Our customers are pattern shops, mould makers and composite trimmers who now clamp each part three or four times. We want to sell them an entry-level five-axis gantry CNC machining centre with its own tool changer.

1. Take parts up to 2100 x 1000 mm and 700 mm high, in wood, foam, resin, composites and aluminium. Parts with fixtures weigh up to 800 kg.
2. Cut the top, sides and undercuts in one clamping. Tool and part must tilt against each other by at least 100 degrees either way from vertical, and turn through a full circle.
3. Stand a heaviest cut of 1000 N at the tool tip. Customers keep ISO 30 holders with ER32 collets; tools weigh up to 5 kg, and their tips stand 120 mm from the gauge line.
4. Give the spindle at least 8 kW and 18,000 rpm.
5. Travel at 40 m/min or more across the floor plan and 15 m/min vertically.
6. Hold finished shapes within 0.1 mm over a metre.
7. Change between at least six tools unattended.
8. Fit a floor space of 5.0 x 3.0 m and stay under 4.5 m high in any position. Weigh no more than 7.5 t. Floors may be 15 mm out of level.
9. Run on 380 V three-phase, 24 kW, and 7 bar air. The control cabinet is a separate job and stands apart. It brings three size 24B plugs and six hoses: one of 4, two of 6, two of 8 and one of 10 mm.
10. Nothing may drop when power or air fails. Dust is fine and abrasive.
11. We plan 40 machines a year. Price matters a great deal: this is the cheap end of five-axis.

We are an ordinary machine builder with plate, sheet, machining, turning, painting and assembly shops. Foundries, moulders, printers, forges and the usual drive and component suppliers are within reach.

---

**What has to move**

The part is 2100 x 1000 mm, so I give the table 2400 x 1200 mm, which leaves 150 and 100 mm round the part for clamps. Something must travel along each side. The head must pass both ends of the part, which takes about 2800 mm of travel along the long side. A table running that way would sweep 5.2 m, and the floor space is 5.0. So the table runs along its short side, Y, and the tool crosses the long side, X, on a bridge.

A travelling bridge is the alternative. The beam alone comes to about 1.1 t and the carriage on it to about 0.64 t, before any legs, and it needs two drives kept in step. The table weighs about 780 kg, so fully loaded it is 1.58 t on one screw. I fix the bridge.

Travels are 2800 mm in X, 1300 in Y and 900 in Z. With the spindle upright and the ram at its top, the tool tip stands 833 mm above the table. At the bottom it reaches 67 mm below the table's surface.

**Reaching round the part**

Tilting a 2.4 m table with 800 kg on it is out of the question, so both rotary axes go in the head: C turns a fork under the ram, and A swings the spindle between its arms. A single arm would be lighter, but the second one carries a trunnion with the A clamp, the encoder and a hollow way for the spindle's hoses.

The tool tip lies 370 mm from the A axis: 250 to the spindle nose and 120 of tool. The heaviest cut therefore asks 1000 N x 0.37 m = 370 N m. A frameless motor gives 3.7 N m at 2600 rpm. Through a 160:1 hollow strain wave reducer that is 592 N m before losses, and I count on 382 rated and 841 peak at 16 rpm. Both axes use the same drive, and its crossed rollers locate each of them.

The head's harness hangs free for 1.2 m inside the ram. C may turn 213 degrees each way, which twists it by 178 degrees a metre.

**Driving the three slides**

Y needs 40 m/min. A 40 x 20 ball screw does 45 m/min at 2250 rpm. Its 1.5 m of thread, fixed at one end and supported at the other, starts to whirl near 3000 rpm. The same screw on X would be 3 m long and whirl near 750 rpm, or 15 m/min. X therefore gets a rack: a 32-tooth, module 2 pinion behind a 10:1 planetary gearbox. At 750 mm/s and the rated 2050 N it uses 1.54 kW of a 1.8 kW servo. Y has 3400 N rated and 12,700 N peak. Speeding up 1580 kg at 3 m/s² takes 4740 N.

Both axes run on size 35 profile rails. With all 800 kg on one corner of the table, the worst Y carriage sees about 14 kN, against its rating of 49.5 kN.

**Keeping the ram up**

Ram, head and tool weigh about 290 kg, or 2845 N. The Z screw, 40 x 10, gives 3800 N rated. If it carried the weight, 955 N would remain, less than the cut. Two air cylinders of bore 63 with 20 mm rods carry it instead: 2 x 2803 mm² x 0.51 MPa = 2859 N. A 40 litre receiver with a check valve keeps that pressure when the supply fails, and burst valves hold it when a hose comes off. The motor has a spring brake, but it acts through a toothed belt, so the cylinders also cover a broken belt. A has a spring-applied clamp of 300 N m. No weight turns C.

**Frame**

A 3.76 m beam in cast iron needs large patterns, which 40 machines a year repay slowly. Welded S235 plate needs none. The beam is a box 620 x 600 mm in 12 and 16 mm plate with eight diaphragms. The carriage in mid-span bends it by F L³/48EI, about 0.01 mm, and, hanging in front, twists it by about 0.02 mm at a low tool tip. Doubling all plate would add several tonnes and break the mass limit for stiffness the beam doesn't need.

Each weldment is stress relieved before its seats are milled. Rail pads start at 25 mm and are milled to 20, leaving a 5 mm shoulder that the rail is clamped against. Bed, cross members, columns and bridge meet on milled 22 mm plates with M20 bolts and 16 mm dowels. At the bridge the bolts stand in 24 mm holes, so it can be squared to Y before the dowel holes are reamed.

The ram is a 300 mm square tube with an 8 mm wall. At full reach the tip hangs 1575 mm below the lower carriages, and 1000 N bends the tube by about 0.06 mm.

The table top is 30 mm phenolic laminate with eight T-slots, cut on a router. An aluminium top would grow 0.4 mm more than its steel frame over 15 °C and bow it; laminate is soft enough to follow.

**Head, changer and covers**

The head's fork, cheeks and housings are milled or turned in 6061, to keep weight off the ram. Its two rounded covers are printed in PA12, since no mould pays at this volume. Guards are folded 2 mm sheet. Rails, screws, reducers, motors, bellows, chains and the spindle (10 kW, 22,000 rpm, water cooled) are bought.

Eight tools lie flat on a carousel at the left column's head, held by acetal forks in their V grooves. The head comes with its spindle level, takes the taper and lifts the tool out. Upright tools would need a lower carousel, nearer the work.

Pleated covers close the X and Y guideways. The Z rails and screw stand open behind the ram, where the carriages have only their wipers. Lines run from a panel on the left column through the beam and two cable chains to a plug shelf in the ram, so the head comes off with its own harness.

**Building and servicing it**

Bed and cross members are bolted up and levelled on 16 screw feet. Then come the Y drive, table, columns and bridge. Saddle and ram are built together on trestles and hung on the X carriages, followed by the X drive, whose slotted plate sets the mesh. Head, bellows, carousel, chains and covers follow. An oiler feeds X, Z and the rack; Y is greased from five nipples on the table's left side.

**Check against the brief**

- Part size and height: met, with 833 mm under an upright tool. 800 kg: met at the carriages.
- Tilt and turn: met, 120 and 213 degrees each way.
- All sides in one clamping: missed on the largest part. A level tool reaches the sides of parts up to 2060 x 560 mm, if they are clamped 21 mm forward of the table's middle, and nothing lower than 303 mm above the table (367 for an undercut at 100 degrees), so such parts stand on a riser, which leaves 530 mm of height under an upright tool (466 with such undercuts). At the long sides of a 1000 mm deep part the tool can lean out only 20 degrees at the back and 27 at the front. Curing that takes 440 mm more Y travel and a bed over 3.1 m, so I keep the floor space. The Y screw, then 1.94 m long, would whirl near 1800 rpm, or 36 m/min, and needs a 40 mm lead. The whole part also needs 40 mm more travel in X and 170 in Z (234 with such undercuts). I ask the buyer: may the bed pass 3.0 m, or is the smaller part enough?
- 1000 N cut: met on C, 370 of 382 N m. Missed on A as a lasting cut: a level spindle and a 5 kg tool add about 35 N m, which exceeds the continuous rating, so it is allowed only for short spells within the peak. Whenever A rests in a cut, the controller shuts its clamp, which leaves the drive 370 + 35 - 300 = 105 N m, so there the full cut can last. While A swings, about 930 N can last; will that do for the buyer?
- ISO 30 with ER32, 10 kW, 22,000 rpm: met.
- Speeds: met, 45 m/min in X and Y, 20 in Z.
- 0.1 mm over a metre: to be tested. X is the weak axis: 3 arcmin in the gearbox is 0.03 mm at the pinion, plus 0.02 in the mesh, and the ram's bend comes on top in heavy cuts. Finish passes must be light. Heat adds to this: 15 °C stretch the steel rack and screws by 0.18 mm a metre, so the controller must correct for it from a thermometer on the frame, which the model lacks.
- Tools: met, eight; the forks' hold on a 5 kg tool is to be tested.
- Size: met before guards and suction, 4.5 x 2.71 m with tools in the carousel and the X cable chain at its right end, and 3.97 m high with the ram up.
- Mass: met by estimate before guards, suction, Z covers and any longer bed, 6.6 t; together these may add 0.9 t.
- Floor: met, the feet lift by about 20 mm.
- Supply: met for the motors, whose 18.7 kW draw 35 A at 380 V, or 23.0 kVA. The chiller and suction come on top and must be added up before release. The panel takes the three plugs and six hoses.
- Nothing drops: provided for as above, to be tested with air and power cut. With a broken belt, the air's swing of 0.35 bar leaves up to 196 N to friction at the ends of Z; if the ram creeps there, the screw itself needs a brake.
- Dust: X and Y are covered, Z is not; the life of its rails and screw is to be tested. Z needs pleated covers too; their room has to be worked out. The tapers in the carousel lie open as well and need a hood, not drawn yet. The machine is open, so we must supply closed guards that stop a broken cutter, with a gate locked until standstill. Suction at the cutter must catch the dust, which harms lungs and can burn. The floor, weight and money both take have to be worked out.
- Price: not costed. Bought parts and shop hours have to be priced for 40 a year before release.

Guards, suction, Z covers, the carousel's hood, the frame's thermometer and longer travels are not in the model that follows. I hold its release until it has all but the last, power and price are added up, and the buyer has settled the bed's length and the lasting cut while A swings.

design.py (build123d, millimetres) builds the pieces and their assembly, and ends with product, the parts list, where each made piece names the folder of its shop programs. Its other words: bodies: what moves as one, the first standing still; joins: how the copies of a body hold; joints: a tree, each at 0 in the pose drawn; couples: gears, screws, belts and cables; cables: drawn only; order: each copy with the way it comes from, and how far; show: about six seconds of the product at work; slings: cloth or cord fast to two bodies; carries: the load of its use; yearly: how many are made in a year; spec: the ratings, loads, sizes and flows of such a product; drives: what moves each axis; tools: tool points with their payload. Part 1 of 6:

FILE: design.py
"""Five-axis fixed-bridge machining centre: moving table (Y), saddle (X), ram (Z), fork head (C, A) and tool carousel."""

import math
from collections import defaultdict
from contextlib import contextmanager

from build123d import *


# ---- Stock and fits
SHEET, PANEL, LIGHT, PLATE, WALL, HEAVY, THICK = 2, 3, 10, 12, 16, 20, 25
SKIM, MILLED = 0.5, 3  # ground off a loose piece; milled off a plate's seat after welding and stress relief
FLANGE, PAD = THICK - MILLED, 20
SHOULDER = THICK - PAD  # a pad is milled from 25 bar, and a datum shoulder is left for its rail or rack
SEAT_ROOM, SEAT_CORNER = 2, 6  # beside a block in its milled seat
SLOT_PLAY, PILOT_PLAY, BOND_PLAY, PUSH_PLAY, KEY_PLAY, LEAD_IN = 0.5, 0.06, 0.05, 0.02, 0.3, 0.8
EDGE_BREAK = 0.3  # ground or milled off the cut edges that a hand meets; the solids leave it out
TIGHT = 0.01  # k5 journals and m6 dowels
DOWEL_SLOT = 2  # in the head, one dowel of a pair locates; the other only clocks, in a slot with so much travel toward the first
NIP, END_PLAY = 0.5, 0.5  # a fixed bearing stands proud of its seat, so that the cap clamps it; a floating one stands off its shoulder
PITCH = {3: 0.5, 4: 0.7, 5: 0.8, 6: 1, 8: 1.25, 10: 1.5, 12: 1.75, 20: 2.5}
CORE = {3: 2.5, 4: 3.3, 5: 4.2, 6: 5, 8: 6.8, 10: 8.5, 12: 10.2, 20: 17.5}
FREE = {3: 3.4, 4: 4.5, 5: 5.5, 6: 6.6, 8: 9, 10: 11, 12: 13.5, 16: 17.5, 20: 22}
SINK = {3: 6.5, 6: 11, 8: 15, 10: 18}  # counterbores for ISO 4762 heads
KEYS = {16: (5, 2), 22: (6, 2.5), 25: (8, 3), 35: (10, 3)}  # DIN 6885: width, and height over the shaft
CIRCLIPS = {30: (28.6, 1.5, 3.5, 5, 4, 4.2, 2), 40: (37.5, 1.75, 4.4, 6, 5, 5.6, 2.5)}  # DIN 471: groove, thickness, back, lug, its width, gap, eye


def grid(xs, ys):
    return [(x, y) for x in xs for y in ys]


def corners(x, y, centres=((0, 0),)):
    return [(cx + u, cy + v) for cx, cy in centres for u, v in grid((-x, x), (-y, y))]


def row(pitch, count):
    return [pitch * (k - (count - 1) / 2) for k in range(count)]


def polar(radius, angle):
    return radius * math.cos(math.radians(angle)), radius * math.sin(math.radians(angle))


def circle(pcd, count, start=0):
    return [polar(pcd / 2, start + 360 * k / count) for k in range(count)]


def mirrored(points):
    return [(-x, y) for x, y in points]


def symmetric(half):
    """An outline from its right half."""
    return [*half, *mirrored(half)[::-1]]


X_TRAVEL, SADDLE_X = 2800, -120
Y_TRAVEL, Y_MIDDLE, TABLE_Y = 1300, -450, -650
Z_TRAVEL, Z_UP = 900, 330
C_LIMIT, C_POSE = 213, 15
A_LIMIT, A_POSE = 120, -72

# ---- Profile rails, ISO 12090 sizes 35 and 30
RAIL_35 = dict(wide=34, high=29, waist=25, top=55, gap=7.5, block=70, steel=80, long=112, holes=25, deep=12)
RAIL_30 = dict(wide=28, high=26, waist=20.5, top=45, gap=6, block=60, steel=70, long=97, holes=20, deep=10)
RAIL_PITCH, RAIL_SINK, RAIL_HEAD = 80, 12, 14
X_RAIL, Y_RAIL, Z_RAIL = 3500, 2120, 1560
RAIL_PAD, NARROW_PAD, X_PAD = 60, 40, 22 * RAIL_PITCH  # the pads of the X rails and the rack are welded on in two lengths

# ---- Ball screw sets of Y and Z; z runs from the fixed bearing along the thread
SCREW_D, Y_LEAD, Z_LEAD = 40, 20, 10
JOURNAL, JOURNAL_L, DRIVE_END, DRIVE_END_Z, FLOAT_L = 30, 62, 25, -110, 21
KEY_L, KEY_H, KEY_Z = 32, 7, -90
BEARING_D, PAIR_W, FLOAT_W, FLOAT_PLAY = 62, 30, 16, 6
SPACER_D, SPACER_L, LOCK_NUT = 41, 12, (48, 18)
HOUSING_W, HOUSING_FOOT, HOUSING_TOP, HOUSING_L, HOUSING_THROAT, HOUSING_SINK = 110, 50, 42, 50, 52, 16
HOUSING_SCREWS, HOUSING_DOWELS = corners(42, 13), [(-22, 0), (22, 0)]
CAP_SIZE, CAP_SCREWS, BEARING_PAD = 76, corners(29, 29), (130, 70)
NUT_D, NUT_L, NUT_FLANGE, NUT_FLATS, NUT_FLANGE_T = 63, 93, 93, 70, 14
NUT_SCREWS = [polar(39, a) for a in (15, 45, 135, 165, 195, 225, 315, 345)]
NUT_FOOT, NUT_CROWN, NUT_HOUSING_L, NUT_BOLTS = 92, 45, 80, corners(35, 22)
BUFFER_RING, OVERRUN = (44, 70, 20), 10
FLANGE_BUFFER = (BUFFER_RING[0], 64, BUFFER_RING[2])  # the ring on the fixed housing meets the nut's flange inside its screws' heads
HOUSING_LIP = HOUSING_L - PAIR_W + NIP
NUT_FIRST = HOUSING_LIP + BUFFER_RING[2] + OVERRUN + NUT_FLANGE_T  # the nut's seat when it is nearest the fixed bearing
THREAD_SPARE = NUT_FIRST + NUT_HOUSING_L + OVERRUN + BUFFER_RING[2] + HOUSING_LIP + FLOAT_PLAY

# ---- Servos and switches
SERVO_130 = dict(size=130, long=190, flange=14, spigot=110, pcd=145, screw=8, shaft=22, out=57)
SERVO_BRAKED = dict(SERVO_130, long=235)
SERVO_180 = dict(size=180, long=210, flange=18, spigot=114.3, pcd=200, screw=12, shaft=35, out=79)
SPIGOT_H, PLUG_OFF, PLUG_APART, PLUG_BACK = 5, 20, 20, 105
COUPLING_D, COUPLING_L, COUPLING_Z, COUPLING_SCREW = 80, 110, -178, 22
SWITCH, SWITCH_PLUG, SWITCH_SCREWS = (40, 26, 20), 10, [(12, -8), (12, 8)]
SENSING_SPOT, TRIP = 10, OVERRUN / 2  # from a switch's middle; it trips halfway between the end of the range and the buffer
SLOW_ZONE = 65  # on X and Y a slow-down switch trips so far before each end of the range

# ---- Bed
SOLE = 12  # the frames stand this far above the floor
BED_FRONT, BED_REAR, BED_HALF, BED_TOP, BED_ARCH, BED_ARCH_HALF = -1750, 950, 520, 400, 35, 400
BED_IN, BED_MID, BED_RUN = BED_HALF - HEAVY, (BED_FRONT + BED_REAR) / 2, BED_REAR - BED_FRONT - 2 * WALL
BED_FLOOR = BED_ARCH + PLATE
BED_HOLES, LIFT_HOLE, CABLE_HOLE, CABLE_Z = [(-1325, 180), (-300, 180)], 74, 100, 125
BED_RIBS, WEB_X, LAP_Z = [-1560 + 390 * k for k in range(6)], 300, 180
LEDGE_X, LEDGE_W, Y_RAIL_X = 410, 240, 430
Y_RAIL_Z = BED_TOP + HEAVY + PAD
SHOE_Z = Y_RAIL_Z + RAIL_35["top"]
Y_SCREW_Y, Y_SCREW_Z = 400, SHOE_Z - NUT_FOOT
DECK_TOP = Y_SCREW_Z - HOUSING_FOOT - PAD
Y_MOTOR_Y, Y_PLATE, Y_PLATE_SCREWS = 607, (270, 190), corners(115, 55)
BULKHEAD_Y, KEEL_X, KEEL_H = Y_MOTOR_Y - 2 * HEAVY, 70, 100
Y_NUT = Y_SCREW_Y - NUT_FIRST - NUT_HOUSING_L / 2 - Y_MIDDLE - Y_TRAVEL / 2  # from the table's centre
Y_TRIPS = [(end * hand, end, past) for hand, past in ((1, TRIP), (-1, -SLOW_ZONE)) for end in (-1, 1)]  # two limit and two slow-down switches
Y_SWITCHES = [(side, Y_MIDDLE + Y_NUT + end * ((Y_TRAVEL + NUT_HOUSING_L) / 2 + past) - side * SENSING_SPOT) for side, end, past in Y_TRIPS]  # they see the nut housing
Y_SWITCH_X, DECK_HOLE_X, LEAD_HOLE = 45, 110, 26
COVER_HOOD, COVER_DEEP = [(525, 340), (660, 460), (585, 570)], 285  # a finger is safe between the hood and the table at its buffer
COVER_FOOT = [(BED_ARCH_HALF, BED_ARCH), (BED_ARCH_HALF, 4), (570, 4), (570, 90), (525, 140)]
COVER_SCREWS = grid((-488, 488), (50, 190, 330))
FOOT_W, FOOT_OUT, FOOT_RISE, FOOT_BOLT, FOOT_PAD, FOOT_PAD_H, FOOT_SEAT = 200, 100, 105, 55, 80, 10, 2
BED_FEET, CROSS_FEET, FOOT_GUSSETS = (-1560, -830, 800), (1080, 1740), 150
SIDE_ARCHES = [(-1400, -990), (-670, -140)]  # the bed's sides rise between their feet
JACK_BOLT, ANCHOR_AT = 60, (42, -80)  # the bolt levels by 20; beside it the site's M12 anchor pulls the foot down

# ---- Cross members, columns and column heads
COLUMN_OUT, COLUMN_W, COLUMN_D = 1930, 520, 560
COLUMN_IN, COLUMN_X, COLUMN_Y = COLUMN_OUT - COLUMN_W, COLUMN_OUT - COLUMN_W / 2, COLUMN_D / 2
CROSS_X, CROSS_TOP, CROSS_KNEE, PEDESTAL, CROSS_HOLE_X = BED_HALF + 2 * FLANGE, 240, 1190, 465, 885
CROSS_IN = COLUMN_D - 2 * WALL
CROSS_FLANGE = (720, 320)
CROSS_BOLTS, CROSS_DOWELS = grid((-322, 322), (60, 160, 260)) + grid((-80, 80), (282,)), grid((-200, 200), (282,))
COLUMN_Z, COLUMN_TOP = PEDESTAL + FLANGE, 1680
COLUMN_H, COLUMN_INSIDE = COLUMN_TOP - COLUMN_Z - 2 * FLANGE, COLUMN_W - 2 * PLATE
POCKET_W, POCKET_H, POCKET_Y, POCKET_ROOF = 120, 112, 166, 125
POCKETS = row((COLUMN_INSIDE - POCKET_W) / 2, 3)
FOOT_BOLTS, COLUMN_DOWELS, COLUMN_WAY = grid(POCKETS, (-222, 222)), [(-200, 0), (200, 0)], 200
COLUMN_HOLE, COLUMN_HOLE_Z, UPPER_DIAPHRAGM = 64, 1356, 640
HEAD_BOLTS, HEAD_POCKET_BOLTS = grid(row(160, 3), (-247, 247)), corners(205, 110)
HEAD_BOLT_HOLE, HEAD_DOWELS = 24, [(-205, -250), (205, 250)]  # play for squaring the bridge; the dowels stand in the open bays
HEAD_Z, HEAD_TOP, HEAD_WALL_Y, HEAD_RIB_X, HEAD_WEB_X, HEAD_FLARE = COLUMN_TOP + FLANGE, 2080, 210, 80, 146, 60
HEAD_H, HEAD_WINDOW = HEAD_TOP - HEAD_Z, 130
HAUNCH, HAUNCH_HALF, HEAD_PLATE = 225, 250, (770, 625)
SERVICE_Z, SERVICE_WINDOW, SERVICE_PANEL, SERVICE_T, SERVICE_SCREWS = 900, (300, 400), (360, 460), 5, grid((-166, 166), row(210, 3))
SOCKETS, SOCKET_CUT, SOCKET_SCREWS, SOCKET_BACK = grid(row(80, 3), (110,)), (35, 112), corners(16, 65), 12  # size 24B housings
UNIONS, UNION_HOSES, UNION_BACK = grid((-110,), [5 - 36 * k for k in range(6)]), (6, 8, 8, 6, 10, 4), 18
UNION_THREAD = {4: 12, 6: 14, 8: 16, 10: 20}  # by hose; the pitch is 1
EARTH_AT, EARTH_BOSS, EARTH_LUG = (100, -120), 40, (16, 30, 1.5)  # from the panel's middle, on the opposite wall
OILER_AT, OILER_SCREWS, OILER_WAY = (50, -85), [(-70, 85), (70, 85)], (0, 55)
AIR_PLATE, AIR_AT, AIR_SCREWS = (210, 105), (1700, 372), corners(92, 40)
REGULATOR_X, REGULATOR, REGULATOR_SCREWS = 25, (80, 70, 36), [(-32, -27), (32, 27)]

# ---- Beam and end caps
BEAM_L, BEAM_FRONT, BEAM_D, BEAM_Z, BEAM_H = 3760, -60, 620, HEAD_TOP + THICK, 600
BEAM_TOP, BEAM_REAR, BEAM_Y, BEAM_MID = BEAM_Z + BEAM_H, BEAM_FRONT + BEAM_D, BEAM_FRONT + BEAM_D / 2, BEAM_Z + BEAM_H / 2
DIAPHRAGMS, HAND_HOLES = row(405, 8), row(405, 9)
X_RAILS = (2175, 2632)
MODULE, PINION_TEETH, RACK_TEETH, RACK_SIZE, RACK_Y, BACKLASH = 2, 32, 480, 24, -32, 0.02
RACK_L, PINION_R = RACK_TEETH * math.pi * MODULE, MODULE * PINION_TEETH / 2
RACK_SCREWS = grid(row(RACK_L / 24, 24), (8,))
PINION_X, PINION_Y = -150, RACK_Y + RACK_SIZE - MODULE + PINION_R
BUFFER_D, BUFFER_H, BUFFER_OUT, STOP_LUG, DOG, DOG_Z, SLOW_DOG_Z = 40, 30, 30, (52, 60), (90, 30), 2500, 2570
STOP_X, X_SWITCH_Y = 1815, BEAM_FRONT - PLATE - 4 - SWITCH[0] / 2
END_CAP = [(0, 2040), (115, 2040), (165, 2140), (165, 2690), (75, 2818), (0, 2818)]
END_CAP_Y, END_CAP_X, END_CAP_L, END_CAP_FACET = -25, BEAM_L / 2 + PLATE, 125, 85
CAP_LUG, CAP_LUG_Z = (40, 30), (2200, 2630)
RECEIVER, RECEIVER_OUT, RECEIVER_SCREWS, RECEIVER_PORTS = (270, 760), 160, corners(160, 158), row(24, 4)  # on the beam's back
RECEIVER_X, AIR_WAY_X, BEAM_WAY_X = HAND_HOLES[3:6]  # it covers one hand hole; its feed leaves by the next, the chain's cables by the third

# ---- Bellows: outer outline, depth of the folds, number of folds; a fold opens to twice its depth less 8, and shuts to 3
X_BELLOWS, X_FOLD, X_FOLDS = [(-180, 2108), (-180, 2690), (-92, 2818), (130, 2818), (130, 2706)], 66, 24
Y_BELLOWS, Y_FOLD, Y_FOLDS = symmetric([(612, 426), (612, 500), (572, 558)])[::-1], 45, 22
X_FRAME_SCREWS, Y_FRAME_SCREWS = [(-126, 2130), (-126, 2715), (-60, 2792), (105, 2792)], grid((-590, 590), (442, 492))
BELLOWS_FRAME, FABRIC = 4, 1.5
FRAME_HOLE = 5.5  # under a flanged M4 head; it takes up 1.5 in the spacing of a bought frame's threads
STRIP, STRIP_PLAY, Y_STRIP_X, STIFFENER = 10, 0.5, 505, 1  # square bars that guide the folds
X_STRIP_Y = X_BELLOWS[-1][0] - X_FOLD - STRIP_PLAY - STRIP / 2
CHANNEL_Z, CHANNEL_L, CHANNEL_LIP, CHANNEL_BACK = X_BELLOWS[0][1] - STRIP_PLAY - SHEET, BEAM_L / 2 - 12, 12, 30  # the beam's bellows stand in it
CHANNEL_SCREWS, CHANNEL_SLOT, CHANNEL_SLOTS = grid(row(350, 6), (23,)), (16, 60), row(CHANNEL_L / 8, 7)

# ---- Table
TABLE_W, TABLE_D, FRAME_Z, FRAME_H, TABLE_HOLES, TABLE_HOLE = 2400, 1200, 580, 80, 860, 54
SHOE_HALF, CARRIAGE_PITCH, Y_BLOCK, RIB_OUT, RIB_LOW = 540, 324, 265, 750, 350
CARRIAGE_HALF = CARRIAGE_PITCH + PLATE / 2
TUBE_W, TUBE_WALL, SPACERS = 120, 5, (-1020, -300, 300, 1020)
SHOE_SCREWS = corners(RAIL_35["holes"], RAIL_35["holes"], corners(Y_RAIL_X, Y_BLOCK))
SHOE_NUT_BOLTS, SHOE_CLAMPS = [(x, Y_NUT + y) for x, y in NUT_BOLTS], corners(490, 150)
ACCESS = 22  # holes for the driver
GREASE_BLOCK, GREASE_SCREWS, GREASE_NIPPLES = (110, 20, 16), [(-46, 0), (46, 0)], row(14, 5)
TOP_Z, TOP_T, TOP_SCREWS = FRAME_Z + FRAME_H + PLATE, 30, grid(row(450, 6), row(300, 4))
TOP_SINK_D, TOP_SINK = 22, 14  # for an M10 head on its washer
T_SLOTS, T_NECK, T_NECK_H, T_HEAD, T_HEAD_H = row(150, 8), 12, 12, 20, 8  # DIN 650, size 12

# ---- Saddle: x from its middle
SADDLE_HALF, SADDLE_Z, SADDLE_TOP, SADDLE_T, SIDE_T = 363, 2120, 3030, 30, PLATE  # the sides meet the buffers
X_SEAT = BEAM_FRONT - PAD - RAIL_35["top"]
SADDLE_BACK = X_SEAT + MILLED
SADDLE_FRONT = SADDLE_BACK - SADDLE_T
Z_SEAT = SADDLE_FRONT + MILLED
SADDLE_RIB, SADDLE_RIBS = (660, 50), (2268, 2345)  # on its back, by the lower Z blocks; the shelf backs the upper ones
X_BLOCKS, Z_RAIL_X, Z_BLOCK_Z = grid((-280, 280), X_RAILS), 100, (2210, 2715)
Z_BLOCKS = grid((-Z_RAIL_X, Z_RAIL_X), Z_BLOCK_Z)
X_BLOCK_SCREWS, RISER_SCREWS = corners(RAIL_35["holes"], RAIL_35["holes"], X_BLOCKS), corners(RAIL_30["holes"], RAIL_30["holes"], Z_BLOCKS)
RISER, RISER_LIP = (RAIL_30["block"], 100, NUT_FOOT + HOUSING_FOOT - RAIL_30["top"]), 10
WING_IN, WING_OUT, WING_FRONT, WING_LIP, WING_SCREWS = 160, 317, -435, 32, row(280, 4)
WING_D, WING_SCREW_X, SADDLE_MID = SADDLE_FRONT - WING_FRONT, WING_OUT + 20, (SADDLE_Z + SADDLE_TOP) / 2
SHELF_Z, SHELF_T, SHELF_REAR, SHELF_GUSSETS, SHELF_CLAMPS = 2757, 18, 130, (-310, 10, 310), corners(340, 90)
GEAR_PLATE, GEAR_PLATE_SCREWS, MESH_SLOT = (240, 180), corners(102, 60), 6
GEARBOX_D, GEARBOX_L, GEARBOX_FLANGE, GEARBOX_SCREWS, GEARBOX_OUT = 115, 140, (170, 15), circle(150, 4), 58
PINION_W, PINION_HUB, PINION_LIFT = 24, (48, 14), 2  # it runs so far above the rack's pad
CYLINDER_X, CYLINDER_Y, CYLINDER_Z, CYLINDER_CAP, CYLINDER_END, CYLINDER_COLLAR = 227, -380, 2590, 75, 40, 45  # ISO 15552, bore 63
STROKE, ROD_D, ROD_OUT, ROD_THREAD, CYLINDER_SCREWS = Z_TRAVEL + 50, 20, 37, 32, corners(28.25, 28.25)  # the buffers meet before the pistons bottom
CYLINDER_L, CYLINDER_LID, HOSE_Z = 121 + STROKE, 22, 2995
ROD_END, ROD_JOINT = CYLINDER_Z - ROD_OUT - (STROKE - Z_TRAVEL) / 2 - Z_UP, (42, 60)
LUG_TOP = ROD_END - ROD_JOINT[1]
CABLE_DECK_Z, DUCT_X, DUCT_W, DUCT_H, DUCT_T, DUCT_FRONT, DUCT_REAR = 2945, 475, 136, 68, 4, -600, -70
DUCT_SCREWS, LID_SCREWS, LID_SCREW_DROP, LID_LIP = corners(30, 15, [(0, -102)]), (60, 450), 14, 26
BOX_AT, BOX, BOX_WALL, BOX_SCREWS, BOX_LID_SCREWS = (190, 2870), (160, 100, 50), 4, [(-62, -22), (62, 22)], corners(73, 43)
BOARD, BOARD_SCREWS, STANDOFF, GLANDS, GLAND_Z, GLAND_H = (100, 70, 1.6), corners(45, 30), 10, row(26, 5), 26, 20
BOARD_HOLE, TRUNK_PLUG, SWITCH_PLUGS = 3.2, 40, grid(row(15, 5), (-24,))
MANIFOLD_AT, MANIFOLD, MANIFOLD_SCREWS = (-150, 2870), (176, 20, 18), [(-80, 0), (80, 0)]
OIL_OUTLETS, OIL_NIPPLE, OIL_WAY_Z, OIL_PORT = row(12, 10), 10, 2400, 17  # a block's port lies so far under its top
OIL_NOZZLE = (-15, RACK_Y + RACK_SIZE - MODULE)  # through the shelf, over the rack's teeth

# ---- Cable chains
CHAIN_W, CHAIN_H, CHAIN_LINK, CHAIN_TAB, CHAIN_SCREW = 140, 44, 50, 25, 30
CHAIN_SIDE, CHAIN_BAR, CHAIN_SHELF = 8, 3, 4  # side links, crossbars, and the rods between two layers
TRAY_FROM, TRAY_TO, TRAY_Z, TRAY_W, TRAY_H = 520, 2090, 2640, CHAIN_W + 4 * PANEL, 35  # along the beam's back
X_CHAIN_Y, X_CHAIN_FIXED, X_CHAIN_LOOP, X_CHAIN_R, X_CHAIN_END, CHAIN_BLOCK = BEAM_REAR + TRAY_W / 2, 560, 1300, 125, 200, 60
X_CHAIN_LOW, X_CHAIN_HIGH = TRAY_Z + PANEL + CHAIN_H / 2 + 1, CABLE_DECK_Z + CHAIN_BLOCK + CHAIN_H / 2 + 1
DECK_RIB, DECK_RIB_X = (820, 50), 60  # under the arm that carries the X chain's end
Z_CHAIN_Y, Z_CHAIN_X, Z_CHAIN_TOP, Z_CHAIN_LOOP = -510, 175, 3290, 2703
Z_CHAIN_R, CHAIN_FLANGE_SCREWS = (DUCT_X - Z_CHAIN_X) / 2, corners(33, 35)

# ---- Ram: x and y from the C axis
RAM, RAM_WALL, RAM_CORNER, RAM_Z, RAM_TOP = 300, 8, 20, 1785, 3375
Z_SCREW_Y = RAM / 2 + PAD + HOUSING_FOOT
RAM_Y = Z_SEAT - NUT_FOOT - Z_SCREW_Y
TUBE_Z, RAM_DRAINS = RAM_Z + PAD, corners(120, 120)
Z_RAIL_Z, Z_SCREW_TOP = 2590, 3262
Z_NUT = Z_SCREW_TOP + Z_UP - Z_TRAVEL - NUT_FIRST - NUT_HOUSING_L / 2
Z_TRIP, Z_LEAD_X, SWITCH_PAD = NUT_HOUSING_L / 2 + BUFFER_RING[2] + OVERRUN - TRIP + SENSING_SPOT, 50, 22
Z_SWITCHES = {-1: Z_NUT - Z_TRIP, 1: Z_NUT + NUT_FLANGE_T + Z_TRIP}  # they see the bearing housings
SADDLE_WAYS = [(-side * Z_LEAD_X, z) for side, z in Z_SWITCHES.items()] + symmetric([(CYLINDER_X, HOSE_Z), (Z_RAIL_X, OIL_WAY_Z)])
RAM_WINDOW, RAM_WINDOW_Z, RAM_WINDOW_R, BELT_NOTCH, CABLE_NOTCH = (200, 180), 1945, 10, (100, 45), (130, 60)
PLUG_WINDOW_Z, PLUG_SHELF_Z, HEAD_SOCKET, HEAD_UNIONS, HEAD_PLUG_H = 3130, 3215, (80, -48), {"water in": (118, -5), "water out": (118, 27)}, 88
RAM_FACE, RAM_BEVEL, RAM_LAP, RAM_SCREW_Y, RED_TOP, PLUG_Z, PLUG_D = 185, 32, 108, -118, 2080, 1940, 22
RED_SCREWS, WHITE_SCREWS = (1840, 2040), (2130, 2530, 2930, 3330)
PULLEY_TEETH, BELT_PITCH, BELT_L, BELT_W, BELT_BACK, BELT_LAND = 40, 5, 750, 25, 1.2, 0.57  # HTD 5M
PULLEY_R, PULLEY_HUB, PULLEY_L, PULLEY_RIM = PULLEY_TEETH * BELT_PITCH / 2 / math.pi, (46, 14), 45, (70, 2)
BELT_SPAN = (BELT_L - PULLEY_TEETH * BELT_PITCH) / 2
Z_MOTOR_Y, BELT_Z = Z_SCREW_Y - BELT_SPAN, 3356
MOTOR_PLATE, MOTOR_PLATE_SCREWS = (140, 200), corners(50, 80)
BELT_SLOT, BELT_SLACK = 10, 25  # travel for tensioning; unscrewed, the motor slides back until the belt drops off
GUARD, GUARD_FOOT, GUARD_SCREWS = (HOUSING_W, 112, 83), 36, symmetric([(35, -22)])
HOOD_BASE, HOOD_TOP, HOOD_H, HOOD_D, HOOD_FOOT, HOOD_SCREWS, HOOD_SCREW_OUT = RAM, 210, 250, 250, 34, row(110, 3), 22
HOOD_VENT, HOOD_VENTS = (150, 8), grid((0,), (60, 80, 100, 170, 190, 210))

# ---- Rotary drive of C and A: z from the reducer's seat toward its output
REDUCER_FLANGE, REDUCER_FLANGE_T, REDUCER_D, REDUCER_BACK, REDUCER_SCREWS = 175, 14, 140, 40, circle(158, 12)
OUTPUT_D, OUTPUT_Z, OUTPUT_PILOT, OUTPUT_SCREWS = 118, 30, 2, circle(88, 12)
INPUT_D, INPUT_Z, INPUT_SHAFT, INPUT_BORE, INPUT_SCREWS = 64, -48, 55, 46, circle(55, 6)
REDUCTION, SEAT_T, MOTOR_FLANGE, MOTOR_SCREWS = 160, 24, 8, circle(158, 6, 15)
STATOR_D, STATOR_BORE, STATOR_Z, STACK, WINDING, AIR_GAP, ROTOR_BORE = 115, 87, -49, 25, 6.5, 0.6, 72
HUB_WEB, HUB_END, JACKET_D = 6, STATOR_Z - STACK - 2, STATOR_D + 13
MOTOR_CAP_D, MOTOR_CAP_LIP, MOTOR_CAP_Z, MOTOR_CAP_T, MOTOR_CAP_WAY, MOTOR_CAP_SCREWS = 136, 3, -87, 4, 24, circle(STATOR_D + 6.5, 4, 45)
ROTOR_RING, ROTOR_READER, ROTOR_READER_Y = (52, 80, 2), (30, 14, 8.5), 33
ROTOR_READER_SCREWS = symmetric([(10.5, ROTOR_READER_Y)])
ENCODER_Z = MOTOR_CAP_Z - 15
ENCODER_D, ENCODER_BORE, ENCODER_W, ENCODER_HUB, READER = 81.5, 40, 10, (56, 18), (25, 35)
READER_X, READER_SCREWS, ENCODER_ROOM = ENCODER_D / 2 + 0.2, [(58, -14), (58, 14)], 86
CABLE_BORE, TUBE_FLANGE, TUBE_SCREWS, TUBE_BEARING = 34, (68, 4), circle(56, 3, 90), (40, 52, 7)
C_FLANGE, C_FLANGE_T, C_PILOT, C_SINK, C_SCREWS, C_DOWEL = 260, 15, 200, 8.5, circle(228, 8, 22.5), [(0, 115)]

# ---- Fork head: x along the A axis, z from the pivot
PIVOT_Z, FORK_TOP, ARM_R, ARM_CORNER, FORK_GAP = 1575, 190, 105, 24, 85
C_SEAT = PIVOT_Z + FORK_TOP - OUTPUT_PILOT + OUTPUT_Z
BRIDGE_LOW, BRIDGE_FLAT, BRIDGE_CEILING, BRIDGE_ROOM, BRIDGE_WAY = 116, 55, 176, 102, 60
BRIDGE_SLOPE = A_LIMIT - 90
BRIDGE_PLUG_AT, SCREW_PLUG, SCREW_PLUG_PITCH = (40, 163), (22, 14), 1.5  # DIN 908; it shuts the way for an air blast or mist line
ARM_BOLTS, ARM_DOWELS, BRIDGE_SCREWS = symmetric([(74, 162), (48, 136)]), symmetric([(48, 166)]), corners(62, 43)
ARM_WAY, ARM_WAY_Z, ARM_DOWEL_DEEP = (52, 48), 140, 13
COVER_POSTS, COVER_WALL, COVER_FOOT_T = symmetric([(98, 120), polar(98, -45)]), 3, 6
DRIVE_COVER, SUPPORT_ARM, SUPPORT_COVER, SUPPORT_WALL = 71, 87, 20, 13
SPINDLE, SPINDLE_BEVEL, SPINDLE_BODY, NOSE, NOSE_D = 132, 20, 200, 250, 110
SPINDLE_STACK, SPINDLE_BEARING_Z, SPINDLE_END_Z = 110, -66, -42
PLUG_ROOM, PLUG_FLOOR, SPINDLE_LID_Z, SPINDLE_LID_SCREWS = (112, 96), -30, 84, corners(50, 55)  # in the spindle's back
# On the room's far wall: y, z, diameter and length of each keyed plug or hose coupling
SPINDLE_PLUGS = {"spindle": (-18, 6, 26, 50), "spindle sensors": (-2, -19, 15, 40), "tool release": (8, 30, 12, 22), "purge air": (-14, 36, 10, 20), "water in": (34, -12, 14, 25), "water out": (34, 12, 14, 25)}
CHEEK_T, CHEEK_L, CHEEK_SINK, CHEEK_SCREWS, CHEEK_DOWELS = 16, 190, 6.5, grid((-30, 30), (-122, -170)), [(0, -75), (0, -146)]
ARM_POCKET = SPINDLE / 2 + CHEEK_T - OUTPUT_PILOT + OUTPUT_Z - FORK_GAP
DRIVE_ARM = ARM_POCKET + SEAT_T
SEAL, TRUNNION_BEARING, CLAMP, CLAMP_SCREWS, READER_PLATE = (100, 120, 12), (60, 78, 10), (155, 15), circle(136, 6, 30), 4
TAPER_D, TAPER_L, STUD_L, HOLDER_D, HOLDER_L = 31.75, 48, 24, 50, 60  # ISO 30, 7:24, with ER32 nut
HOLDER_FLANGE, GROOVE_D, GROOVE_Z, GROOVE_W, GROOVE_ANGLE = (3.2, 19.1), 44.3, 11.1, 3.75, 60  # V flange of ISO 7388-1, size 30
GROOVE_SLOPE = math.tan(math.radians(GROOVE_ANGLE / 2))
CUTTER_D, CUTTER_L, TOOL_L, COLLET, CLAWS_D, CLAWS_L = 12, 100, 120, (33, 40), 20, 45

# ---- Tool carousel
POCKET_R, POCKET_COUNT, TOOL_Z = 280, 8, 1870  # tools to 175 from the gauge line clear the drum
CAROUSEL_X = -(X_TRAVEL / 2 - OVERRUN + NOSE + GROOVE_Z + POCKET_R)  # the pocket lies inside the X range, so that its place can be taught
GRIP_FOOT, GRIP_BASE, GRIP_BLADE, GRIP_SCREW, GRIP_SCREW_IN = 39, (80, 12, 22), 7, 33, 14
GRIP_SEAT, GRIP_RIB, GRIP_SNAP, GRIP_THROAT, GRIP_FLARE, GRIP_FINGER = 44.5, 3.5, 0.4, 7, 16, (28, 20)  # the rib fits the V groove of ISO 7388-1, size 30
GRIP_FACE = POCKET_R + GRIP_BLADE / 2
DISC_D, DISC_T, DISC_SCREWS, DISC_PILOT, HOME_DOG = 2 * POCKET_R + 14, 8, circle(58, 4, 45), 30, (0, 100)
DISC_Z = TOOL_Z - GRIP_FOOT - DISC_T
DRUM_D, DRUM_H, DRUM_RIM, DRUM_T, DRUM_BEND, DRUM_SCREWS = 225, 68, 270, 1.5, 6, circle(254, 4, 22.5)
GEAR_CASE, GEAR_CASE_H, GEAR_CASE_TOP, GEAR_SEAT, GEAR_WEB = 180, 115, DISC_Z - 10, 58, 14
HUB_BEARING, HUB_FLANGE, RETAINER, RETAINER_SCREWS = (40, 80, 18), (70, 8), (72, 116), circle(100, 4)
INDEXER, INDEXER_L, INDEXER_PILOT, INDEXER_FLANGE, INDEXER_SHAFT, INDEXER_SCREWS = 60, 165, 50, (100, 8), 16, circle(84, 4, 30)
ARM_BAR, ARM_Z, ARM_PLATE, ARM_PLATE_SCREWS, ARM_BAR_SCREWS = (40, 40), 1772, (120, 130), grid((-42, 42), (-12, 80)), row(55, 3)
ARM_X, ARM_ROOT = CAROUSEL_X + GEAR_CASE / 2 + ARM_BAR[0] / 2, COLUMN_Y - HEAD_WALL_Y - WALL


# ======== Features that many pieces share

CUT = Mode.SUBTRACT
LOW, HIGH = (Align.CENTER, Align.CENTER, Align.MIN), (Align.CENTER, Align.CENTER, Align.MAX)
STANDING = (Align.CENTER, Align.MIN)


def top(z):
    return Plane.XY.offset(z)


def underside(z):
    """A face that looks down; its x runs the other way."""
    return Plane((0, 0, z), (-1, 0, 0), (0, 0, -1))


def area(x0, x1, y0, y1, radius=0, mode=Mode.ADD):
    """A rectangle of the sketch, by its edges."""
    with Locations(((x0 + x1) / 2, (y0 + y1) / 2)):
        if radius:
            RectangleRounded(abs(x1 - x0), abs(y1 - y0), radius, mode=mode)
        else:
            Rectangle(abs(x1 - x0), abs(y1 - y0), mode=mode)


def outline(points, mode=Mode.ADD):
    Polygon(*points, align=None, mode=mode)


def shifted(points, dx=0, dy=0):
    return [(x + dx, y + dy) for x, y in points]


def pierce(points, d):
    with Locations(*points):
        Circle(d / 2, mode=CUT)


def windows(points, wide, high, radius):
    with Locations(*points):
        RectangleRounded(wide, high, radius, mode=CUT)


def slots(points, d, travel):
    """Slots that give travel along y."""
    with Locations(*points):
        SlotCenterToCenter(travel, d, rotation=90, mode=CUT)


def barrel(d, z0, z1, mode=Mode.ADD, at=(0, 0)):
    with Locations((*at, min(z0, z1))):
        Cylinder(d / 2, abs(z1 - z0), align=LOW, mode=mode)


def bore(face, d, depth, points=((0, 0),)):
    with Locations(*[face.location * Pos(x, y) for x, y in points]):
        Cylinder(d / 2, depth, align=HIGH, mode=CUT)


def seat(face, d, depth):
    """A bore that fits, with its lead-in chamfer."""
    bore(face, d, depth)
    with Locations(face.location):
        Cone(d / 2, d / 2 + LEAD_IN, LEAD_IN, align=HIGH, mode=CUT)


def tap(face, d, depth, points):
    """Blind threads; the drill goes three pitches deeper."""
    bore(face, d, depth, points)
    bore(face, CORE[d], depth + 3 * PITCH[d], points)


def half_section(points, broken=()):
    """Half a turned piece from (diameter, z); the corners listed in broken are chamfered."""
    with BuildSketch(Plane.XZ) as half:
        outline([(d / 2, z) for d, z in points])
        for k in broken:
            chamfer(half.vertices().sort_by_distance((points[k][0] / 2, points[k][1], 0))[0], LEAD_IN)
    return half.sketch


def inset(points, by, closed=False):
    """The line that runs beside the points, on their right."""
    spots = [Vector(*p) for p in points]
    normals = [(b - a).normalized().cross(Vector(0, 0, 1)) for a, b in zip(spots, spots[1:] + spots[:closed])]
    pairs = zip([normals[-1 if closed else 0], *normals], [*normals, normals[-1]])
    return [tuple(p + (m + n) * (by / (1 + m.dot(n))))[:2] for p, (m, n) in zip(spots, pairs)]


def bent_section(points, thick, radius=None):
    """The section of a bent strip: one face follows the points, the metal lies on their right."""
    inner, radius = inset(points, thick), radius or thick
    with BuildSketch() as section:
        outline([*points, *inner[::-1]])
        for a, b, c, twin in zip(points, points[1:], points[2:], inner[1:]):
            left = (b[0] - a[0]) * (c[1] - b[1]) > (b[1] - a[1]) * (c[0] - b[0])
            for corner, r in zip((b, twin) if left else (twin, b), (radius, radius + thick)):
                fillet(section.vertices().sort_by_distance((*corner, 0))[0], r)
    return section.sketch


def fold(face, a, b, angle, length, flare=(0, 0)):
    """Folds a flange up from the edge a to b of a sheet that lies on face, to the edge's left. Gives the flange's face and far edge."""
    start, end = face.from_local_coords(a), face.from_local_coords(b)
    edge, wide = Plane(start, end - start, face.z_dir), (end - start).length
    with BuildSketch(Plane(start, edge.x_dir, -edge.y_dir)) as root:
        area(0, wide, 0, SHEET)
    revolve(root.sketch, Axis(start + face.z_dir * 2 * SHEET, -edge.x_dir), angle)
    leaf = Plane(edge.location * Pos(0, 0, 2 * SHEET) * Rot(-angle, 0, 0) * Pos(0, 0, -2 * SHEET))
    far = (-flare[0], -length), (wide + flare[1], -length)
    with BuildSketch(leaf) as flat:
        outline([(0, 0), *far, (wide, 0)])
    extrude(flat.sketch, SHEET, dir=leaf.z_dir)
    return leaf, *far


def keyed(d, z0, z1, mode=Mode.ADD):
    """A shaft's key, or a hub's keyway, toward +x."""
    wide, high = KEYS[d]
    with Locations((0, 0, min(z0, z1))):
        Box(d / 2 + high + (KEY_PLAY if mode == CUT else 0), wide, abs(z1 - z0), align=(Align.MIN, Align.CENTER, Align.MIN), mode=mode)


def radial(d, z):
    """The face at which a set screw enters a hub of diameter d, from +y."""
    return Plane((0, d / 2, z), (1, 0, 0), (0, 1, 0))


def block_seats(blocks, wide, high, datum):
    """The milled seats of four blocks; the two that lie toward datum bear on their seats' edge there, the others find their own place."""
    way, size = Vector(*datum), [side + 2 * (SEAT_ROOM if across else SEAT_CORNER + 1) for side, across in zip((wide, high), datum)]
    master = max(way.dot(Vector(*at)) for at in blocks)
    with Locations(*[Vector(*at) - way * SEAT_ROOM * (way.dot(Vector(*at)) == master) for at in blocks]):
        RectangleRounded(*size, SEAT_CORNER)


def nut_housing_seat(y):
    with Locations((0, y)):
        RectangleRounded(HOUSING_W + 4 * SEAT_ROOM, NUT_HOUSING_L + 4 * SEAT_ROOM, SEAT_CORNER)


def servo_screws(servo):
    return circle(servo["pcd"], 4, 45)


def rail_holes(length):
    return grid(row(RAIL_PITCH, math.ceil(length / RAIL_PITCH)), (0,))


# ======== Bed, front cover and feet

def make_bed_floor():
    with BuildPart() as floor:
        with BuildSketch():
            Rectangle(2 * BED_IN, BED_RUN)
            windows([(0, (a + b) / 2 - BED_MID) for a, b in zip(BED_RIBS, BED_RIBS[1:])], 400, 240, 60)
        extrude(amount=PLATE)
    return floor.part


def make_bed_web():
    with BuildPart() as web:
        with BuildSketch():
            area(BED_FRONT + WALL, BED_REAR - WALL, BED_FLOOR, BED_TOP)
            with Locations(*grid(BED_RIBS, (LAP_Z,))):
                Rectangle(PLATE + SLOT_PLAY, BED_TOP, align=STANDING, mode=CUT)
            pierce(BED_HOLES, LIFT_HOLE)
            pierce([(COLUMN_Y, CABLE_Z)], CABLE_HOLE)
        extrude(amount=PLATE)
    return web.part


def bed_rib(window, keels=()):
    with BuildPart() as rib:
        with BuildSketch():
            area(-BED_IN, BED_IN, BED_FLOOR, BED_TOP)
            area(-WEB_X, WEB_X, DECK_TOP - PLATE, BED_TOP, mode=CUT)
            with Locations(*symmetric([(WEB_X + PLATE / 2, 0)])):
                Rectangle(PLATE + SLOT_PLAY, LAP_Z, align=STANDING, mode=CUT)
            area(-180, 180, *window, 50, CUT)
            for x in keels:
                area(x - (HEAVY + SLOT_PLAY) / 2, x + (HEAVY + SLOT_PLAY) / 2, DECK_TOP - PLATE - KEEL_H / 2, BED_TOP, mode=CUT)
            pierce(symmetric([(LEDGE_X, LAP_Z)]), CABLE_HOLE)
        extrude(amount=PLATE)
    return rib.part


def make_bed_rib():
    return bed_rib((105, 255))


def make_thrust_rib():
    return bed_rib((85, 195), (-KEEL_X, KEEL_X))


def make_bed_side():
    with BuildPart() as side:
        with BuildSketch():
            area(BED_FRONT + WALL, BED_REAR - WALL, SOLE, BED_TOP)
            for ends in SIDE_ARCHES:
                area(*ends, -BED_ARCH, BED_ARCH, 15, CUT)
            pierce(BED_HOLES, LIFT_HOLE)
            pierce([(COLUMN_Y, CABLE_Z)], CABLE_HOLE)
            pierce(shifted(CROSS_BOLTS + CROSS_DOWELS, COLUMN_Y), FREE[20])  # tap and reamer run out here
        extrude(amount=HEAVY)
    return side.part


def make_bed_end():
    arch = [(BED_ARCH_HALF, BED_ARCH), (BED_ARCH_HALF, SOLE), (BED_HALF, SOLE), (BED_HALF, RIB_LOW)]
    with BuildPart() as end:
        with BuildSketch():
            outline(symmetric([*arch, *Y_BELLOWS[:2:-1]]))
            pierce(COVER_SCREWS, 8)
            pierce(Y_FRAME_SCREWS, FRAME_HOLE)
        extrude(amount=WALL)
    return end.part


def make_bed_deck():
    with BuildPart() as deck:
        with BuildSketch():
            area(-WEB_X, WEB_X, BED_FRONT + WALL, BULKHEAD_Y)
            for side, y in Y_SWITCHES:
                pierce([(side * (Y_SWITCH_X + v), y - side * u) for u, v in SWITCH_SCREWS], 4)
                pierce([(side * DECK_HOLE_X, y)], LEAD_HOLE)
        extrude(amount=PLATE)
    return deck.part


def make_thrust_keel():  # carries the fixed Y bearing's thrust into two ribs and the bulkhead
    with BuildPart() as keel:
        with BuildSketch():
            area(BED_RIBS[-2] + PLATE / 2, BULKHEAD_Y, -KEEL_H, 0)
            area(BED_RIBS[-1] - (PLATE + SLOT_PLAY) / 2, BED_RIBS[-1] + (PLATE + SLOT_PLAY) / 2, -KEEL_H, -KEEL_H / 2, mode=CUT)
        extrude(amount=HEAVY)
    return keel.part


def make_motor_bulkhead():
    shoulder = BED_TOP - Y_SCREW_Z - HEAVY
    with BuildPart() as bulkhead:
        with BuildSketch():
            outline(symmetric([(WEB_X, -185), (WEB_X, shoulder), (250, shoulder), (Y_PLATE[0] / 2, Y_PLATE[1] / 2)]))
            pierce(Y_PLATE_SCREWS, 10)
            slots([(0, Y_PLATE[1] / 2)], COUPLING_D + 20, Y_PLATE[1])  # the coupling comes down through it
        extrude(amount=HEAVY)
    return bulkhead.part


def make_y_motor_plate():
    with BuildPart() as plate:
        with BuildSketch():
            RectangleRounded(*Y_PLATE, 10)
            pierce(Y_PLATE_SCREWS, FREE[10] + 2)  # play for centring it on the screw
            pierce(servo_screws(SERVO_180), SERVO_180["screw"])
        extrude(amount=HEAVY)
        seat(top(HEAVY), SERVO_180["spigot"], HEAVY)  # spigot of a 180 servo flange
    return plate.part


def make_bed_ledge():
    with BuildPart() as ledge:
        Box(LEDGE_W, BED_RUN, HEAVY, align=LOW)
    return ledge.part


def shouldered_pad(length, y0, y1, datum, d, screws):
    with BuildPart() as pad:
        with BuildSketch(Plane.YZ):
            area(y0, y1, 0, PAD)
            area(y0, datum, 0, PAD + SHOULDER)
        extrude(amount=length / 2, both=True)
        bore(top(PAD), d, PAD, screws)
    return pad.part


def rail_pad(size, length, wide):  # seat of a profile rail, M8 at 80
    return shouldered_pad(length, -wide / 2, wide / 2, -size["wide"] / 2, 8, rail_holes(length))


def make_x_rail_pad():
    return rail_pad(RAIL_35, X_PAD, RAIL_PAD)


def make_y_rail_pad():
    return rail_pad(RAIL_35, Y_RAIL, RAIL_PAD)


def make_z_rail_pad():
    return rail_pad(RAIL_30, Z_RAIL, NARROW_PAD)


def guide_strip(length):
    with BuildPart() as strip:
        Box(length, STRIP, STRIP, align=LOW)
    return strip.part


def make_x_guide_strip():
    return guide_strip(BEAM_L - 40)


def make_y_guide_strip():
    return guide_strip(BED_RUN - 30)


def make_front_cover():
    with BuildPart() as cover:
        with BuildSketch():
            outline(symmetric(COVER_FOOT + COVER_HOOD))
            pierce(COVER_SCREWS, FREE[8])
            pierce(Y_FRAME_SCREWS, 12)  # room for the heads of the way cover's screws
        extrude(amount=SHEET)
    return cover.part


def make_front_hood():
    with BuildPart() as hood:
        extrude(bent_section(symmetric(COVER_HOOD)[::-1], SHEET), COVER_DEEP)
    return hood.part


def make_foot_plate():
    with BuildPart() as plate:
        with BuildSketch():
            area(-FOOT_W / 2, FOOT_W / 2, -FOOT_OUT, 0)
            pierce([(0, -FOOT_BOLT)], 20)
            pierce([ANCHOR_AT], FREE[12])
        extrude(amount=THICK)
    return plate.part


def gusset(long, high, thick, toe=15):
    with BuildPart() as plate:
        with BuildSketch():
            outline([(0, 0), (long, 0), (long, toe), (toe, high), (0, high)])
        extrude(amount=thick)
    return plate.part


def make_foot_gusset():
    return gusset(FOOT_OUT, FOOT_RISE, WALL)


def make_foot_pad():
    socket, floor = FREE[20], FOOT_PAD_H - FOOT_SEAT
    with BuildPart() as pad:
        revolve(half_section([(0, 0), (FOOT_PAD, 0), (FOOT_PAD, FOOT_PAD_H), (socket, FOOT_PAD_H), (socket, floor), (0, floor)], [2]), Axis.Z)
    return pad.part


# ======== Cross members

def cross_joint(d):
    """One of the milled plates between bed and cross member."""
    with BuildPart() as plate:
        with BuildSketch():
            area(-CROSS_FLANGE[0] / 2, CROSS_FLANGE[0] / 2, SOLE, CROSS_FLANGE[1])
            pierce(CROSS_BOLTS, d)
            pierce(CROSS_DOWELS, 16)
            pierce([(0, CABLE_Z)], CABLE_HOLE)
        extrude(amount=FLANGE)
    return plate.part


def make_cross_pad():
    return cross_joint(20)


def make_cross_flange():
    return cross_joint(FREE[20])


def make_cross_wall():
    with BuildPart() as wall:
        with BuildSketch():
            outline([(CROSS_X, SOLE), (COLUMN_OUT, SOLE), (COLUMN_OUT, PEDESTAL), (COLUMN_IN, PEDESTAL), (CROSS_KNEE, CROSS_TOP), (CROSS_X, CROSS_TOP)])
            pierce([(CROSS_HOLE_X, CABLE_Z)], LIFT_HOLE)
        extrude(amount=WALL)
    return wall.part


def make_air_unit_wall():
    with BuildPart() as wall:
        add(make_cross_wall())
        bore(top(WALL), 6, WALL, shifted(AIR_SCREWS, *AIR_AT))
    return wall.part


def make_cross_floor():
    with BuildPart() as floor:
        Box(COLUMN_OUT - CROSS_X, CROSS_IN, PLATE, align=LOW)
    return floor.part


def make_cross_top():
    path = [(CROSS_X, CROSS_TOP), (CROSS_KNEE, CROSS_TOP), (COLUMN_IN - 9, PEDESTAL - 9)]
    with BuildPart() as plate:
        extrude(bent_section(shifted(path, -CROSS_KNEE, -CROSS_TOP), PLATE, HEAVY), CROSS_IN)
    return plate.part


def make_cross_end():
    with BuildPart() as end:
        with BuildSketch():
            area(-CROSS_IN / 2, CROSS_IN / 2, SOLE + PLATE, PEDESTAL)
        extrude(amount=PLATE)
    return end.part


def make_cross_rib():
    with BuildPart() as rib:
        add(make_cross_end())
        bore(top(PLATE), COLUMN_WAY, PLATE, [(0, CABLE_Z + 35)])
    return rib.part


def joint_plate(bolts, d, dowels=COLUMN_DOWELS):
    """One of the milled plates between pedestal, column and column head."""
    with BuildPart() as plate:
        with BuildSketch():
            Rectangle(COLUMN_W, COLUMN_D)
            pierce(bolts, d)
            pierce(dowels, 16)  # ISO 2338 dowels
            pierce([(0, 0)], COLUMN_WAY)
        extrude(amount=FLANGE)
    return plate.part


def make_pedestal_plate():
    return joint_plate(FOOT_BOLTS, 20)


def make_air_plate():
    with BuildPart() as plate:
        with BuildSketch():
            RectangleRounded(*AIR_PLATE, 5)
            pierce(AIR_SCREWS, FREE[6])
            pierce(shifted(REGULATOR_SCREWS, REGULATOR_X), 5)
        extrude(amount=LIGHT)
    return plate.part


# ======== Columns

def make_column_foot():
    return joint_plate(FOOT_BOLTS, FREE[20])


def make_column_cap():
    return joint_plate(HEAD_BOLTS + HEAD_POCKET_BOLTS, 20, HEAD_DOWELS)


def make_column_front():
    with BuildPart() as front:
        with BuildSketch():
            Rectangle(COLUMN_INSIDE, COLUMN_H, align=STANDING)
            with Locations(*grid(POCKETS, (0,))):
                Rectangle(POCKET_W, POCKET_H, align=STANDING, mode=CUT)
        extrude(amount=PLATE)
    return front.part


def make_column_back():
    height = SERVICE_Z - COLUMN_Z - FLANGE
    with BuildPart() as back:
        add(make_column_front())
        with BuildSketch():
            with Locations((0, height)):
                RectangleRounded(*SERVICE_WINDOW, 30)
        extrude(amount=PLATE, mode=CUT)
        bore(top(PLATE), 6, PLATE, shifted(SERVICE_SCREWS, 0, height))
    return back.part


def make_column_side():
    with BuildPart() as side:
        with BuildSketch():
            Rectangle(COLUMN_D, COLUMN_H, align=STANDING)
            pierce([(0, COLUMN_HOLE_Z - COLUMN_Z - FLANGE)], COLUMN_HOLE)
        extrude(amount=PLATE)
    return side.part


def make_pocket_wall():
    with BuildPart() as wall:
        with BuildSketch():
            Rectangle(COLUMN_INSIDE, POCKET_ROOF, align=STANDING)
        extrude(amount=PLATE)
    return wall.part

def make_column_diaphragm():
    with BuildPart() as diaphragm:
        Box(COLUMN_INSIDE, COLUMN_D - 2 * PLATE, PLATE, align=LOW)
        Hole(COLUMN_WAY / 2)
    return diaphragm.part


def make_service_panel():
    with BuildPart() as panel:
        with BuildSketch():
            RectangleRounded(*SERVICE_PANEL, 10)
            pierce(SERVICE_SCREWS, FREE[6])
        extrude(amount=SERVICE_T)
    return panel.part


def make_connector_panel():
    with BuildPart() as panel:
        add(make_service_panel())
        with BuildSketch():
            with Locations(*SOCKETS):
                RectangleRounded(*SOCKET_CUT, 3)  # cut-out of a size 24B bulkhead housing
        extrude(amount=SERVICE_T, mode=CUT)
        for at in SOCKETS:
            bore(top(SERVICE_T), 4, SERVICE_T, shifted(SOCKET_SCREWS, *at))
        for at, hose in zip(UNIONS, UNION_HOSES):
            bore(top(SERVICE_T), UNION_THREAD[hose] + 0.5, SERVICE_T, [at])
        bore(top(SERVICE_T), 5, SERVICE_T, shifted(OILER_SCREWS, *OILER_AT))
        bore(top(SERVICE_T), 40, SERVICE_T, shifted([OILER_WAY], *OILER_AT))
    return panel.part


def make_earth_boss():
    with BuildPart() as boss:
        Box(EARTH_BOSS, EARTH_BOSS, HEAVY, align=LOW)
        Hole(8 / 2)
    return boss.part


# ======== Column heads

def make_head_flange():
    return joint_plate(HEAD_BOLTS + HEAD_POCKET_BOLTS, HEAD_BOLT_HOLE, HEAD_DOWELS)


def head_edge():
    """The front edge of the ribs, which flares out under the beam."""
    return [(-COLUMN_D / 2 - HEAD_FLARE, HEAD_H), (-COLUMN_D / 2 - HEAD_FLARE, HEAD_H - 100), (-COLUMN_D / 2, POCKET_H), (-COLUMN_D / 2, 0)]


def make_head_side():
    with BuildPart() as side:
        with BuildSketch():
            outline([(COLUMN_D / 2, 0), (COLUMN_D / 2, HEAD_H), *head_edge()])
            windows(symmetric([(HEAD_POCKET_BOLTS[-1][1], 0)]), HEAD_WINDOW, 2 * POCKET_H, 15)
        extrude(amount=PLATE)
    return side.part


def make_head_wall():
    with BuildPart() as wall:
        with BuildSketch():
            Rectangle(COLUMN_INSIDE, HEAD_H, align=STANDING)
        extrude(amount=PLATE)
    return wall.part


def make_carousel_wall():
    with BuildPart() as wall:
        add(make_head_wall())
        bore(top(PLATE), 10, PLATE, shifted(ARM_PLATE_SCREWS, ARM_X + COLUMN_X, ARM_Z - HEAD_Z))
    return wall.part


def make_head_web():
    with BuildPart() as web:
        with BuildSketch():
            Rectangle(2 * (HEAD_WALL_Y - PLATE), HEAD_H, align=STANDING)
        extrude(amount=PLATE)
    return web.part


def make_head_front_rib():
    with BuildPart() as rib:
        with BuildSketch():
            outline(shifted([(-HEAD_WALL_Y, 0), (-HEAD_WALL_Y, HEAD_H), *head_edge()], HEAD_WALL_Y))
        extrude(amount=PLATE)
    return rib.part


def make_head_rear_rib():
    with BuildPart() as rib:
        with BuildSketch():
            area(0, COLUMN_D / 2 - HEAD_WALL_Y, 0, HEAD_H)
        extrude(amount=PLATE)
    return rib.part


def make_haunch_cheek():
    with BuildPart() as cheek:
        with BuildSketch():
            outline([(0, 0), (-HAUNCH, 0), (0, -HAUNCH)])
        extrude(amount=PLATE)
    return cheek.part


def make_haunch_plate():
    with BuildPart() as plate:
        Box(math.hypot(HAUNCH, HAUNCH) - 2 * PLATE, 2 * (HAUNCH_HALF - PLATE), PLATE, align=LOW)
    return plate.part


def make_head_plate():
    with BuildPart() as plate:
        with BuildSketch():
            area(COLUMN_W / 2 - HEAD_PLATE[0], COLUMN_W / 2, COLUMN_D / 2 - HEAD_PLATE[1], COLUMN_D / 2)
            pierce([(0, 0)], COLUMN_WAY)
        extrude(amount=THICK)
    return plate.part


# ======== Beam and end caps

def make_beam_floor():
    with BuildPart() as floor:
        with BuildSketch():
            Rectangle(BEAM_L, BEAM_D)
            pierce(symmetric([(COLUMN_X, COLUMN_Y - BEAM_Y)]), COLUMN_WAY)
        extrude(amount=PLATE)
    return floor.part


def make_beam_top():
    with BuildPart() as plate:
        Box(BEAM_L, BEAM_D, PLATE, align=LOW)
    return plate.part


def make_beam_front():
    with BuildPart() as front:
        Box(BEAM_L, BEAM_H - 2 * PLATE, WALL, align=LOW)
        bore(top(WALL), 5, WALL, channel_screws())
    return front.part


def make_beam_back():
    with BuildPart() as back:
        with BuildSketch():
            Rectangle(BEAM_L, BEAM_H - 2 * PLATE)
            pierce(grid(HAND_HOLES, (0,)), COLUMN_WAY)  # for the torch, and for pulling cables
            pierce(shifted(RECEIVER_SCREWS, RECEIVER_X), 10)
        extrude(amount=PLATE)
    return back.part


def make_beam_diaphragm():
    with BuildPart() as diaphragm:
        with BuildSketch() as blank:
            Rectangle(BEAM_D - WALL - PLATE, BEAM_H - 2 * PLATE)
            chamfer(blank.vertices(), 25)  # the long seams run through
            windows([(0, 0)], 320, 300, 80)
        extrude(amount=PLATE)
    return diaphragm.part


def make_beam_end():
    cap = shifted(symmetric(END_CAP[3:5]), END_CAP_Y)
    edge = [(cap[-1][0], BEAM_Z), (BEAM_REAR, BEAM_Z), (BEAM_REAR, BEAM_TOP), (cap[0][0], BEAM_TOP), (cap[0][0], cap[1][1]), *cap[2:]]
    with BuildPart() as end:
        with BuildSketch():
            outline(shifted(edge, 0, -BEAM_Z))
            pierce(shifted(X_FRAME_SCREWS, 0, -BEAM_Z), FRAME_HOLE)
        extrude(amount=PLATE)
    return end.part


def make_rack_pad():
    return shouldered_pad(RACK_L / 2, RACK_SIZE - NARROW_PAD, RACK_SIZE, 0, 6, [(x - RACK_L / 4, y) for x, y in RACK_SCREWS if x > 0])


def make_bellows_channel():
    front = X_BELLOWS[0][0] - BEAM_FRONT - 2 * SHEET
    with BuildPart() as channel:
        extrude(bent_section([(0, CHANNEL_BACK), (0, 0), (front, 0), (front, CHANNEL_LIP)], SHEET), CHANNEL_L / 2, both=True)
        bore(Plane.YZ, FREE[5], SHEET, [(z, x) for x, z in CHANNEL_SCREWS])
        with BuildSketch(Plane.XZ):  # dust falls through, and a key reaches the bellows' screws
            with Locations(*grid((X_FRAME_SCREWS[0][0] - BEAM_FRONT,), CHANNEL_SLOTS)):
                RectangleRounded(*CHANNEL_SLOT, 6)
        extrude(amount=-SHEET, mode=CUT)
    return channel.part


def channel_screws():
    return [at for x in row(CHANNEL_L, 2) for at in shifted(CHANNEL_SCREWS, x, CHANNEL_Z - BEAM_MID)]


def make_stop_lug():
    with BuildPart() as lug:
        with BuildSketch():
            area(BUFFER_OUT - STOP_LUG[0], BUFFER_OUT, -STOP_LUG[1] / 2, STOP_LUG[1] / 2)
            pierce([(0, 0)], 8)
        extrude(amount=THICK)
    return lug.part


def make_trip_dog():
    with BuildPart() as dog:
        Box(*DOG, PLATE, align=LOW)
    return dog.part


def make_cap_lug():
    with BuildPart() as lug:
        Box(*CAP_LUG, LIGHT, align=LOW)
        Hole(5 / 2)
    return lug.part


def make_end_cap_half():
    with BuildPart() as half:
        extrude(bent_section(shifted(END_CAP, 0, -BEAM_Z)[::-1], SHEET), END_CAP_L)
        with Locations((0, END_CAP[2][1] - BEAM_Z + 8, 0)):  # clears the column head
            Box(COLUMN_D, HAUNCH, COLUMN_OUT - END_CAP_X + 2, align=(Align.CENTER, Align.MAX, Align.MIN), mode=CUT)
        bore(Plane.YZ.offset(END_CAP[2][0]), FREE[5], SHEET, [(z - BEAM_Z, CAP_LUG[0] / 2) for z in CAP_LUG_Z])
    return half.part


def make_end_cap_mate():
    with BuildPart() as half:
        add(make_end_cap_half())
        mirror(about=Plane.YZ, mode=Mode.REPLACE)
    return half.part


def make_end_cap_facets():
    angle, relief = 45, 1.5
    setback = SHEET * math.tan(math.radians(angle / 2))
    rim = inset(shifted(symmetric(END_CAP[1:5]), 0, -BEAM_Z)[::-1], SHEET, closed=True)
    face = inset(rim, END_CAP_FACET + setback, closed=True)[::-1]
    rim = [Vector(*p) for p in reversed(rim)]
    with BuildPart() as facets:
        with BuildSketch():
            outline(face)
        extrude(amount=SHEET)
        for k in range(len(face)):
            a, b = Vector(*face[k - 1]), Vector(*face[k])
            way = (b - a).normalized()
            flare = (a - rim[k - 1]).dot(way), (rim[k] - b).dot(way)
            fold(Plane.XY, a + way * relief, b - way * relief, angle, END_CAP_FACET / math.cos(math.radians(angle)) - setback, flare)
    return facets.part
